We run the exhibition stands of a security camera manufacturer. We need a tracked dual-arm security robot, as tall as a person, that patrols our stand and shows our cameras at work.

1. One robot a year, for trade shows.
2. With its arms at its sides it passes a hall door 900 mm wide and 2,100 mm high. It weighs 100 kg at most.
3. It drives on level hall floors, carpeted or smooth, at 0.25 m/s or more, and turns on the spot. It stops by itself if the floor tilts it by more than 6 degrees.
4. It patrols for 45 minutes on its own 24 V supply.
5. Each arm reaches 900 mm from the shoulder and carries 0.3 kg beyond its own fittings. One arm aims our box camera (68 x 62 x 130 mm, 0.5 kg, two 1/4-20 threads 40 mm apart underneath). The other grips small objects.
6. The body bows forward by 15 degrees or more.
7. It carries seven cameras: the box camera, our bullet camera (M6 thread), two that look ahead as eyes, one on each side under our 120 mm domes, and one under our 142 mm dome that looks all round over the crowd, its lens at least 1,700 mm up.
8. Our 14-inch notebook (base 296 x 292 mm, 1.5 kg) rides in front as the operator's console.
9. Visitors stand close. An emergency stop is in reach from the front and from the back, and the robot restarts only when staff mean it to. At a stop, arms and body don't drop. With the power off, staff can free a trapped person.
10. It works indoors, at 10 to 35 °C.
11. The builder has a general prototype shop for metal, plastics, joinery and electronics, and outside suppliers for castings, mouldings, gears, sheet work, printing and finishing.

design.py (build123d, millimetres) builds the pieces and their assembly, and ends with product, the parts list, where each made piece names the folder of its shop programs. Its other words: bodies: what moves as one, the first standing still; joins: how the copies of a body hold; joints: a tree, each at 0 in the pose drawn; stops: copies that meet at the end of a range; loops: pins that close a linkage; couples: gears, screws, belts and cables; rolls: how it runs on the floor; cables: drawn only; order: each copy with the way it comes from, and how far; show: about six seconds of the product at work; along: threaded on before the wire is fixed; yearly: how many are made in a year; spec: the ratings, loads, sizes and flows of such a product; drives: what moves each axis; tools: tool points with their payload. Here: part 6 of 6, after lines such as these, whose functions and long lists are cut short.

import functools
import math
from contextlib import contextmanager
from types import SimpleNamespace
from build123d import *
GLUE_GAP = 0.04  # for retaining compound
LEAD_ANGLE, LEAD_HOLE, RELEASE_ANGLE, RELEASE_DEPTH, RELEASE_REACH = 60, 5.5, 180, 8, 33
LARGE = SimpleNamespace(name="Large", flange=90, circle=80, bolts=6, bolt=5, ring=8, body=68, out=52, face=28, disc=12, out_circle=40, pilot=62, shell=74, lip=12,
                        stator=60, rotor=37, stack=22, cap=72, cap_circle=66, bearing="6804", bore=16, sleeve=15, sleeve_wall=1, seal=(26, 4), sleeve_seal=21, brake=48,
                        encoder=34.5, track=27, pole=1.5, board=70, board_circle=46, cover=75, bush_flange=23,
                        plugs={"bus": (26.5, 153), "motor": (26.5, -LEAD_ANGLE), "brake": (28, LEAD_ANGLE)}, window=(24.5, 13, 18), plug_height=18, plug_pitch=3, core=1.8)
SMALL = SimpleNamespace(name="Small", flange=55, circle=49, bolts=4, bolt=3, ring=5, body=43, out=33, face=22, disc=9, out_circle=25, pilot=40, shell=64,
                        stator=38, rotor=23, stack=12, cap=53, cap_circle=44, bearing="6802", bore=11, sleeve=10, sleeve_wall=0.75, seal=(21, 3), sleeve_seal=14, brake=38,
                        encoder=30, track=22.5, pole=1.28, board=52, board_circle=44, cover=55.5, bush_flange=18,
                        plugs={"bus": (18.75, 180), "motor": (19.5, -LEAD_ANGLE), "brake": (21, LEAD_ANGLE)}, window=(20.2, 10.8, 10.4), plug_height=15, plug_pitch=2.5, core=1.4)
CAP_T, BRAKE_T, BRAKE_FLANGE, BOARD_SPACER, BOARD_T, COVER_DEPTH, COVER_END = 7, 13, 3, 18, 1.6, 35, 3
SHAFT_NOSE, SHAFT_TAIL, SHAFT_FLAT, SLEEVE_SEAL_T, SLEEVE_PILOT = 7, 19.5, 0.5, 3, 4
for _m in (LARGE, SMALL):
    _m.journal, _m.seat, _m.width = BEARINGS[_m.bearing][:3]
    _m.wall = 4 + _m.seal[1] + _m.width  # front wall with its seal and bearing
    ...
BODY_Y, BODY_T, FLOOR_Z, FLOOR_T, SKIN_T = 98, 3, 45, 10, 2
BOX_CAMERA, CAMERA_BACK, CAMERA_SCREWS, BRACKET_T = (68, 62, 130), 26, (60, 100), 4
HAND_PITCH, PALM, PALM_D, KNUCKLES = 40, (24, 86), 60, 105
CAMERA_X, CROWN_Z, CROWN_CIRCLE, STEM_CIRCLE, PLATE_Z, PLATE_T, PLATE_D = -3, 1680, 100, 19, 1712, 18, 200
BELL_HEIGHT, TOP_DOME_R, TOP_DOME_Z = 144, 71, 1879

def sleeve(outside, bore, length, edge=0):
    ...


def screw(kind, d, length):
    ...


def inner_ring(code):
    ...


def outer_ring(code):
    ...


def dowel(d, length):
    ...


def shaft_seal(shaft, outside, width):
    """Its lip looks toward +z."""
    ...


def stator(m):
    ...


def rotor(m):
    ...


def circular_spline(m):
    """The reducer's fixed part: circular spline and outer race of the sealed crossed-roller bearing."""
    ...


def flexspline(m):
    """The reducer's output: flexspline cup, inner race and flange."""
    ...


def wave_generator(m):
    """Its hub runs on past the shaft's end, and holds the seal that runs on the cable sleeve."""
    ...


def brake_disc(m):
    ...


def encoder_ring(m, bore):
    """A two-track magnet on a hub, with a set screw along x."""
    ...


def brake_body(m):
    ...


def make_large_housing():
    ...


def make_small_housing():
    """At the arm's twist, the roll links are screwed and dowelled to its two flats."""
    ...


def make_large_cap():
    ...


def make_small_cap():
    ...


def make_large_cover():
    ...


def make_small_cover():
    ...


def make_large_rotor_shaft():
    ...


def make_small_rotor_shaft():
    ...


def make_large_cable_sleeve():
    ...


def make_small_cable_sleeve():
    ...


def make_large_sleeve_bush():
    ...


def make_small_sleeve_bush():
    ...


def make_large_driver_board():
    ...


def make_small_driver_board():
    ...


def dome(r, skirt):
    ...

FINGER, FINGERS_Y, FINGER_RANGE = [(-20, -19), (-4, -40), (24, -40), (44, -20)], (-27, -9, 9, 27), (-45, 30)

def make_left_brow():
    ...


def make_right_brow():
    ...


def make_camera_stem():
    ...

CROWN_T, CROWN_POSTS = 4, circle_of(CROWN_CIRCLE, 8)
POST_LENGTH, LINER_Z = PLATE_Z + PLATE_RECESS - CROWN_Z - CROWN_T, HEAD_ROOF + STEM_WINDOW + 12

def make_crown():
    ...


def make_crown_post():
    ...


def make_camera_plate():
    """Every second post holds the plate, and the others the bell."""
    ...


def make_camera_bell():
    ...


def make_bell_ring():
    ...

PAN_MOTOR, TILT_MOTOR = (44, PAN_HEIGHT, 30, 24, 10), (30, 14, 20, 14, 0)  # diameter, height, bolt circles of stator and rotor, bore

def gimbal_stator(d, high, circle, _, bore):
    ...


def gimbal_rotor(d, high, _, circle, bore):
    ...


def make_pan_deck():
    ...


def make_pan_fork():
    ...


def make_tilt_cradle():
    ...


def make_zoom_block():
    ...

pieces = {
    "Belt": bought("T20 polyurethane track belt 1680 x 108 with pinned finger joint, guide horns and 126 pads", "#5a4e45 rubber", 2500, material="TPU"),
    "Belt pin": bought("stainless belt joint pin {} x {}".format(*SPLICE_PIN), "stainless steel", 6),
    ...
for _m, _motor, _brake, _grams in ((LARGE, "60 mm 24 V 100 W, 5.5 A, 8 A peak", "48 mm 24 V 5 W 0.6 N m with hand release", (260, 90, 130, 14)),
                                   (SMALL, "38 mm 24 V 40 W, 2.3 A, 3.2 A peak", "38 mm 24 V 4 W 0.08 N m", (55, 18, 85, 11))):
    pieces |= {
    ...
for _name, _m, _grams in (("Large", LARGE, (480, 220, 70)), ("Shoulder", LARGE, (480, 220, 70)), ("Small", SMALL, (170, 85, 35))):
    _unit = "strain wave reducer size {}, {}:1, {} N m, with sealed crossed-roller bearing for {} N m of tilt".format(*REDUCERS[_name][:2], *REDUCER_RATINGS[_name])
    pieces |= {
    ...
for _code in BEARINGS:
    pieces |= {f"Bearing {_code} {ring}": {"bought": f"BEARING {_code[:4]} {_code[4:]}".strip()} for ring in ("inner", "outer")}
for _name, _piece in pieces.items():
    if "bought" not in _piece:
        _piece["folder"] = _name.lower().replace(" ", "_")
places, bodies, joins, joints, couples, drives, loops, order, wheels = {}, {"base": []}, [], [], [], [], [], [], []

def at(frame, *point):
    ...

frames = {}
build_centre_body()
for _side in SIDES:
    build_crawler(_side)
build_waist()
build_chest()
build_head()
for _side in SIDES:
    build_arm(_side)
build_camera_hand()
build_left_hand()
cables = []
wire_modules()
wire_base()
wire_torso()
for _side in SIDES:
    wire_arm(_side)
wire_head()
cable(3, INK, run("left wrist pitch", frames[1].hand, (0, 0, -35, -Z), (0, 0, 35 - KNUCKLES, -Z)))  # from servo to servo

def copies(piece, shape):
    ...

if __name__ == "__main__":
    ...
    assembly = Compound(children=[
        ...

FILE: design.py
        *copies("Left brow", make_left_brow()),  # Left brow
        *copies("Right brow", make_right_brow()),  # Right brow
        *copies("Camera stem", make_camera_stem()),  # Camera stem
        *copies("Stem liner", sleeve(12 - GLUE_GAP, 10.5, CROWN_Z + CROWN_T - LINER_Z)),  # Stem liner
        *copies("Crown", make_crown()),  # Crown
        *copies("Crown post", make_crown_post()),  # Crown post
        *copies("Camera plate", make_camera_plate()),  # Camera plate
        *copies("Camera bell", make_camera_bell()),  # Camera bell
        *copies("Bell ring", make_bell_ring()),  # Bell ring
        *copies("Top dome", dome(TOP_DOME_R, TOP_DOME_Z - PLATE_Z - PLATE_T - BELL_HEIGHT - 3)),  # Top dome
        *copies("Pan deck", make_pan_deck()),  # Pan deck
        *copies("Pan stator", gimbal_stator(*PAN_MOTOR)),  # Pan stator
        *copies("Pan rotor", gimbal_rotor(*PAN_MOTOR)),  # Pan rotor
        *copies("Tilt stator", gimbal_stator(*TILT_MOTOR)),  # Tilt stator
        *copies("Tilt rotor", gimbal_rotor(*TILT_MOTOR)),  # Tilt rotor
        *copies("Pan fork", make_pan_fork()),  # Pan fork
        *copies("Fork liner", sleeve(PAN_MOTOR[4] - GLUE_GAP, 8, SKIN_T + 1)),  # Fork liner
        *copies("Tilt cradle", make_tilt_cradle()),  # Tilt cradle
        *copies("Zoom block", make_zoom_block()),  # Zoom block
        *copies("Lead bush", sleeve(LEAD_HOLE - GLUE_GAP, 4.3, 8)),  # Lead bush
        *copies("Board spacer", sleeve(6, 3.2, BOARD_SPACER)),  # Board spacer
        *copies("Large housing", make_large_housing()),  # Large housing
        *copies("Large cap", make_large_cap()),  # Large cap
        *copies("Large cover", make_large_cover()),  # Large cover
        *copies("Large driver board", make_large_driver_board()),  # Large driver board
        *copies("Large rotor shaft", make_large_rotor_shaft()),  # Large rotor shaft
        *copies("Large cable sleeve", make_large_cable_sleeve()),  # Large cable sleeve
        *copies("Large stator", stator(LARGE)),  # Large stator
        *copies("Large rotor", rotor(LARGE)),  # Large rotor
        *copies("Large brake body", brake_body(LARGE)),  # Large brake body
        *copies("Large brake disc", brake_disc(LARGE)),  # Large brake disc
        *copies("Large shaft seal", shaft_seal(LARGE.journal, *LARGE.seal)),  # Large shaft seal
        *copies("Large sleeve seal", shaft_seal(LARGE.sleeve, LARGE.sleeve_seal, SLEEVE_SEAL_T)),  # Large sleeve seal
        *copies("Large sleeve bush", make_large_sleeve_bush()),  # Large sleeve bush
        *copies("Large rotor ring", encoder_ring(LARGE, LARGE.journal - 1)),  # Large rotor ring
        *copies("Large output ring", encoder_ring(LARGE, LARGE.sleeve)),  # Large output ring
        *copies("Small housing", make_small_housing()),  # Small housing
        *copies("Small cap", make_small_cap()),  # Small cap
        *copies("Small cover", make_small_cover()),  # Small cover
        *copies("Small driver board", make_small_driver_board()),  # Small driver board
        *copies("Small rotor shaft", make_small_rotor_shaft()),  # Small rotor shaft
        *copies("Small cable sleeve", make_small_cable_sleeve()),  # Small cable sleeve
        *copies("Small stator", stator(SMALL)),  # Small stator
        *copies("Small rotor", rotor(SMALL)),  # Small rotor
        *copies("Small brake body", brake_body(SMALL)),  # Small brake body
        *copies("Small brake disc", brake_disc(SMALL)),  # Small brake disc
        *copies("Small shaft seal", shaft_seal(SMALL.journal, *SMALL.seal)),  # Small shaft seal
        *copies("Small sleeve seal", shaft_seal(SMALL.sleeve, SMALL.sleeve_seal, SLEEVE_SEAL_T)),  # Small sleeve seal
        *copies("Small sleeve bush", make_small_sleeve_bush()),  # Small sleeve bush
        *copies("Small rotor ring", encoder_ring(SMALL, SMALL.journal - 1)),  # Small rotor ring
        *copies("Small output ring", encoder_ring(SMALL, SMALL.sleeve)),  # Small output ring
        *copies("Large circular spline", circular_spline(LARGE)),  # Large circular spline
        *copies("Large flexspline", flexspline(LARGE)),  # Large flexspline
        *copies("Large wave generator", wave_generator(LARGE)),  # Large wave generator
        *copies("Shoulder circular spline", circular_spline(LARGE)),  # Shoulder circular spline
        *copies("Shoulder flexspline", flexspline(LARGE)),  # Shoulder flexspline
        *copies("Shoulder wave generator", wave_generator(LARGE)),  # Shoulder wave generator
        *copies("Small circular spline", circular_spline(SMALL)),  # Small circular spline
        *copies("Small flexspline", flexspline(SMALL)),  # Small flexspline
        *copies("Small wave generator", wave_generator(SMALL)),  # Small wave generator
        *copies("Bearing 6802 inner", inner_ring("6802")),  # Bearing 6802 inner
        *copies("Bearing 6802 outer", outer_ring("6802")),  # Bearing 6802 outer
        *copies("Bearing 6804 inner", inner_ring("6804")),  # Bearing 6804 inner
        *copies("Bearing 6804 outer", outer_ring("6804")),  # Bearing 6804 outer
        *copies("Bearing 6901F inner", inner_ring("6901F")),  # Bearing 6901F inner
        *copies("Bearing 6901F outer", outer_ring("6901F")),  # Bearing 6901F outer
        *copies("Bearing 6004 inner", inner_ring("6004")),  # Bearing 6004 inner
        *copies("Bearing 6004 outer", outer_ring("6004")),  # Bearing 6004 outer
        *copies("Bearing 6004NR inner", inner_ring("6004NR")),  # Bearing 6004NR inner
        *copies("Bearing 6004NR outer", outer_ring("6004NR")),  # Bearing 6004NR outer
        *copies("Button screw M2.5x6", screw("Button", 2.5, 6)),  # Button screw M2.5x6
        *copies("Button screw M2.5x8", screw("Button", 2.5, 8)),  # Button screw M2.5x8
        *copies("Button screw M2.5x10", screw("Button", 2.5, 10)),  # Button screw M2.5x10
        *copies("Button screw M3x6", screw("Button", 3, 6)),  # Button screw M3x6
        *copies("Button screw M3x8", screw("Button", 3, 8)),  # Button screw M3x8
        *copies("Button screw M3x10", screw("Button", 3, 10)),  # Button screw M3x10
        *copies("Button screw M4x6", screw("Button", 4, 6)),  # Button screw M4x6
        *copies("Button screw M4x8", screw("Button", 4, 8)),  # Button screw M4x8
        *copies("Button screw M4x10", screw("Button", 4, 10)),  # Button screw M4x10
        *copies("Button screw M4x12", screw("Button", 4, 12)),  # Button screw M4x12
        *copies("Button screw M4x14", screw("Button", 4, 14)),  # Button screw M4x14
        *copies("Button screw M4x16", screw("Button", 4, 16)),  # Button screw M4x16
        *copies("Button screw M4x20", screw("Button", 4, 20)),  # Button screw M4x20
        *copies("Button screw M4x25", screw("Button", 4, 25)),  # Button screw M4x25
        *copies("Button screw M5x10", screw("Button", 5, 10)),  # Button screw M5x10
        *copies("Button screw M5x12", screw("Button", 5, 12)),  # Button screw M5x12
        *copies("Button screw M5x16", screw("Button", 5, 16)),  # Button screw M5x16
        *copies("Button screw M5x20", screw("Button", 5, 20)),  # Button screw M5x20
        *copies("Button screw M5x35", screw("Button", 5, 35)),  # Button screw M5x35
        *copies("Button screw M6x10", screw("Button", 6, 10)),  # Button screw M6x10
        *copies("Button screw M6x12", screw("Button", 6, 12)),  # Button screw M6x12
        *copies("Button screw M6x16", screw("Button", 6, 16)),  # Button screw M6x16
        *copies("Button screw M6x25", screw("Button", 6, 25)),  # Button screw M6x25
        *copies("Button screw M8x16", screw("Button", 8, 16)),  # Button screw M8x16
        *copies("Button screw M8x20", screw("Button", 8, 20)),  # Button screw M8x20
        *copies("Button screw M8x30", screw("Button", 8, 30)),  # Button screw M8x30
        *copies("Button screw M8x35", screw("Button", 8, 35)),  # Button screw M8x35
        *copies("Cap screw M2x8", screw("Cap", 2, 8)),  # Cap screw M2x8
        *copies("Cap screw M2.5x8", screw("Cap", 2.5, 8)),  # Cap screw M2.5x8
        *copies("Cap screw M3x8", screw("Cap", 3, 8)),  # Cap screw M3x8
        *copies("Cap screw M3x10", screw("Cap", 3, 10)),  # Cap screw M3x10
        *copies("Cap screw M3x12", screw("Cap", 3, 12)),  # Cap screw M3x12
        *copies("Cap screw M3x14", screw("Cap", 3, 14)),  # Cap screw M3x14
        *copies("Cap screw M3x20", screw("Cap", 3, 20)),  # Cap screw M3x20
        *copies("Cap screw M3x25", screw("Cap", 3, 25)),  # Cap screw M3x25
        *copies("Cap screw M3x30", screw("Cap", 3, 30)),  # Cap screw M3x30
        *copies("Cap screw M3x35", screw("Cap", 3, 35)),  # Cap screw M3x35
        *copies("Cap screw M4x14", screw("Cap", 4, 14)),  # Cap screw M4x14
        *copies("Cap screw M4x16", screw("Cap", 4, 16)),  # Cap screw M4x16
        *copies("Cap screw M4x20", screw("Cap", 4, 20)),  # Cap screw M4x20
        *copies("Cap screw M4x25", screw("Cap", 4, 25)),  # Cap screw M4x25
        *copies("Cap screw M5x8", screw("Cap", 5, 8)),  # Cap screw M5x8
        *copies("Cap screw M5x16", screw("Cap", 5, 16)),  # Cap screw M5x16
        *copies("Cap screw M5x20", screw("Cap", 5, 20)),  # Cap screw M5x20
        *copies("Cap screw M5x25", screw("Cap", 5, 25)),  # Cap screw M5x25
        *copies("Cap screw M6x10", screw("Cap", 6, 10)),  # Cap screw M6x10
        *copies("Cap screw M6x20", screw("Cap", 6, 20)),  # Cap screw M6x20
        *copies("Cap screw M6x25", screw("Cap", 6, 25)),  # Cap screw M6x25
        *copies("Cap screw M6x35", screw("Cap", 6, 35)),  # Cap screw M6x35
        *copies("Cap screw M6x80", screw("Cap", 6, 80)),  # Cap screw M6x80
        *copies("Flat screw M3x12", screw("Flat", 3, 12)),  # Flat screw M3x12
        *copies("Flat screw M4x16", screw("Flat", 4, 16)),  # Flat screw M4x16
        *copies("Tapping screw 2.2x9.5", screw("Tapping", 2.2, 9.5)),  # Tapping screw 2.2x9.5
        *copies("Tapping screw 2.9x9.5", screw("Tapping", 2.9, 9.5)),  # Tapping screw 2.9x9.5
        *copies("Tapping screw 2.9x16", screw("Tapping", 2.9, 16)),  # Tapping screw 2.9x16
        *copies("Tapping screw 2.9x25", screw("Tapping", 2.9, 25)),  # Tapping screw 2.9x25
        *copies("Tapping screw 2.9x32", screw("Tapping", 2.9, 32)),  # Tapping screw 2.9x32
        *copies("Tapping screw 4.2x19", screw("Tapping", 4.2, 19)),  # Tapping screw 4.2x19
        *copies("Dowel 3x10", dowel(3, 10)),  # Dowel 3x10
        *copies("Dowel 4x10", dowel(4, 10)),  # Dowel 4x10
        *copies("Dowel 5x10", dowel(5, 10)),  # Dowel 5x10
        *copies("Dowel 5x12", dowel(5, 12)),  # Dowel 5x12
    ])

product = {
    "name": "Tracked dual-arm security robot",
    "yearly": 1,  # built once, for trade shows
    "pieces": pieces,
    "bodies": bodies,
    "joins": joins,
    "joints": joints,
    "loops": loops,
    "couples": couples,
    "stops": [{"joint": "left fingers", "at": FINGER_RANGE[1], "between": ["Fingers-1", "Thumb pad-1"]}],
    "drives": drives,  # the controller keeps the arms clear of tray and waist box
    # Each front sprocket rolls on the inside of its belt, not on the floor, and the two tracks steer by their difference
    "rolls": {"along": [1, 0, 0], "wheels": wheels, "driven_by": "right front wheel"},
    "tools": [{"on": "Box camera-1", "at": at(frames[-1].flange, 0, 0, -CAMERA_BACK - BOX_CAMERA[2]), "payload_kg": 0.3},
              {"on": "Palm-1", "at": at(frames[1].hand, 25, 0, -KNUCKLES - 20), "payload_kg": 0.3}],
    "cables": cables,
    "order": order,
    "spec": {"grams": 90000, "volts": 24, "size": [None, 800, 1950]},
    "show": [
        {"move": {"left track": 240, "right track": 240, "neck yaw": -40, "camera pan": 180, "camera tilt": -15}, "seconds": 1.6},
        {"move": {"right shoulder pitch": 55, "right shoulder roll": 25, "right elbow": -45, "right wrist roll": 80, "neck pitch": 12, "waist": 10, "left fingers": FINGER_RANGE[1]}, "seconds": 1.6},
        {"move": {"neck yaw": 35, "neck pitch": -10, "waist": 0, "camera pan": 360, "camera tilt": 40, "right arm twist": -35, "left shoulder pitch": 25, "left shoulder roll": 30,
                  "left arm twist": -40, "left elbow": 20, "left wrist roll": 70, "left wrist pitch": -65, "left fingers": -42}, "seconds": 1.8},
        {"move": {joint["joint"]: 0 for joint in drives}, "seconds": 1.8},
    ],
}
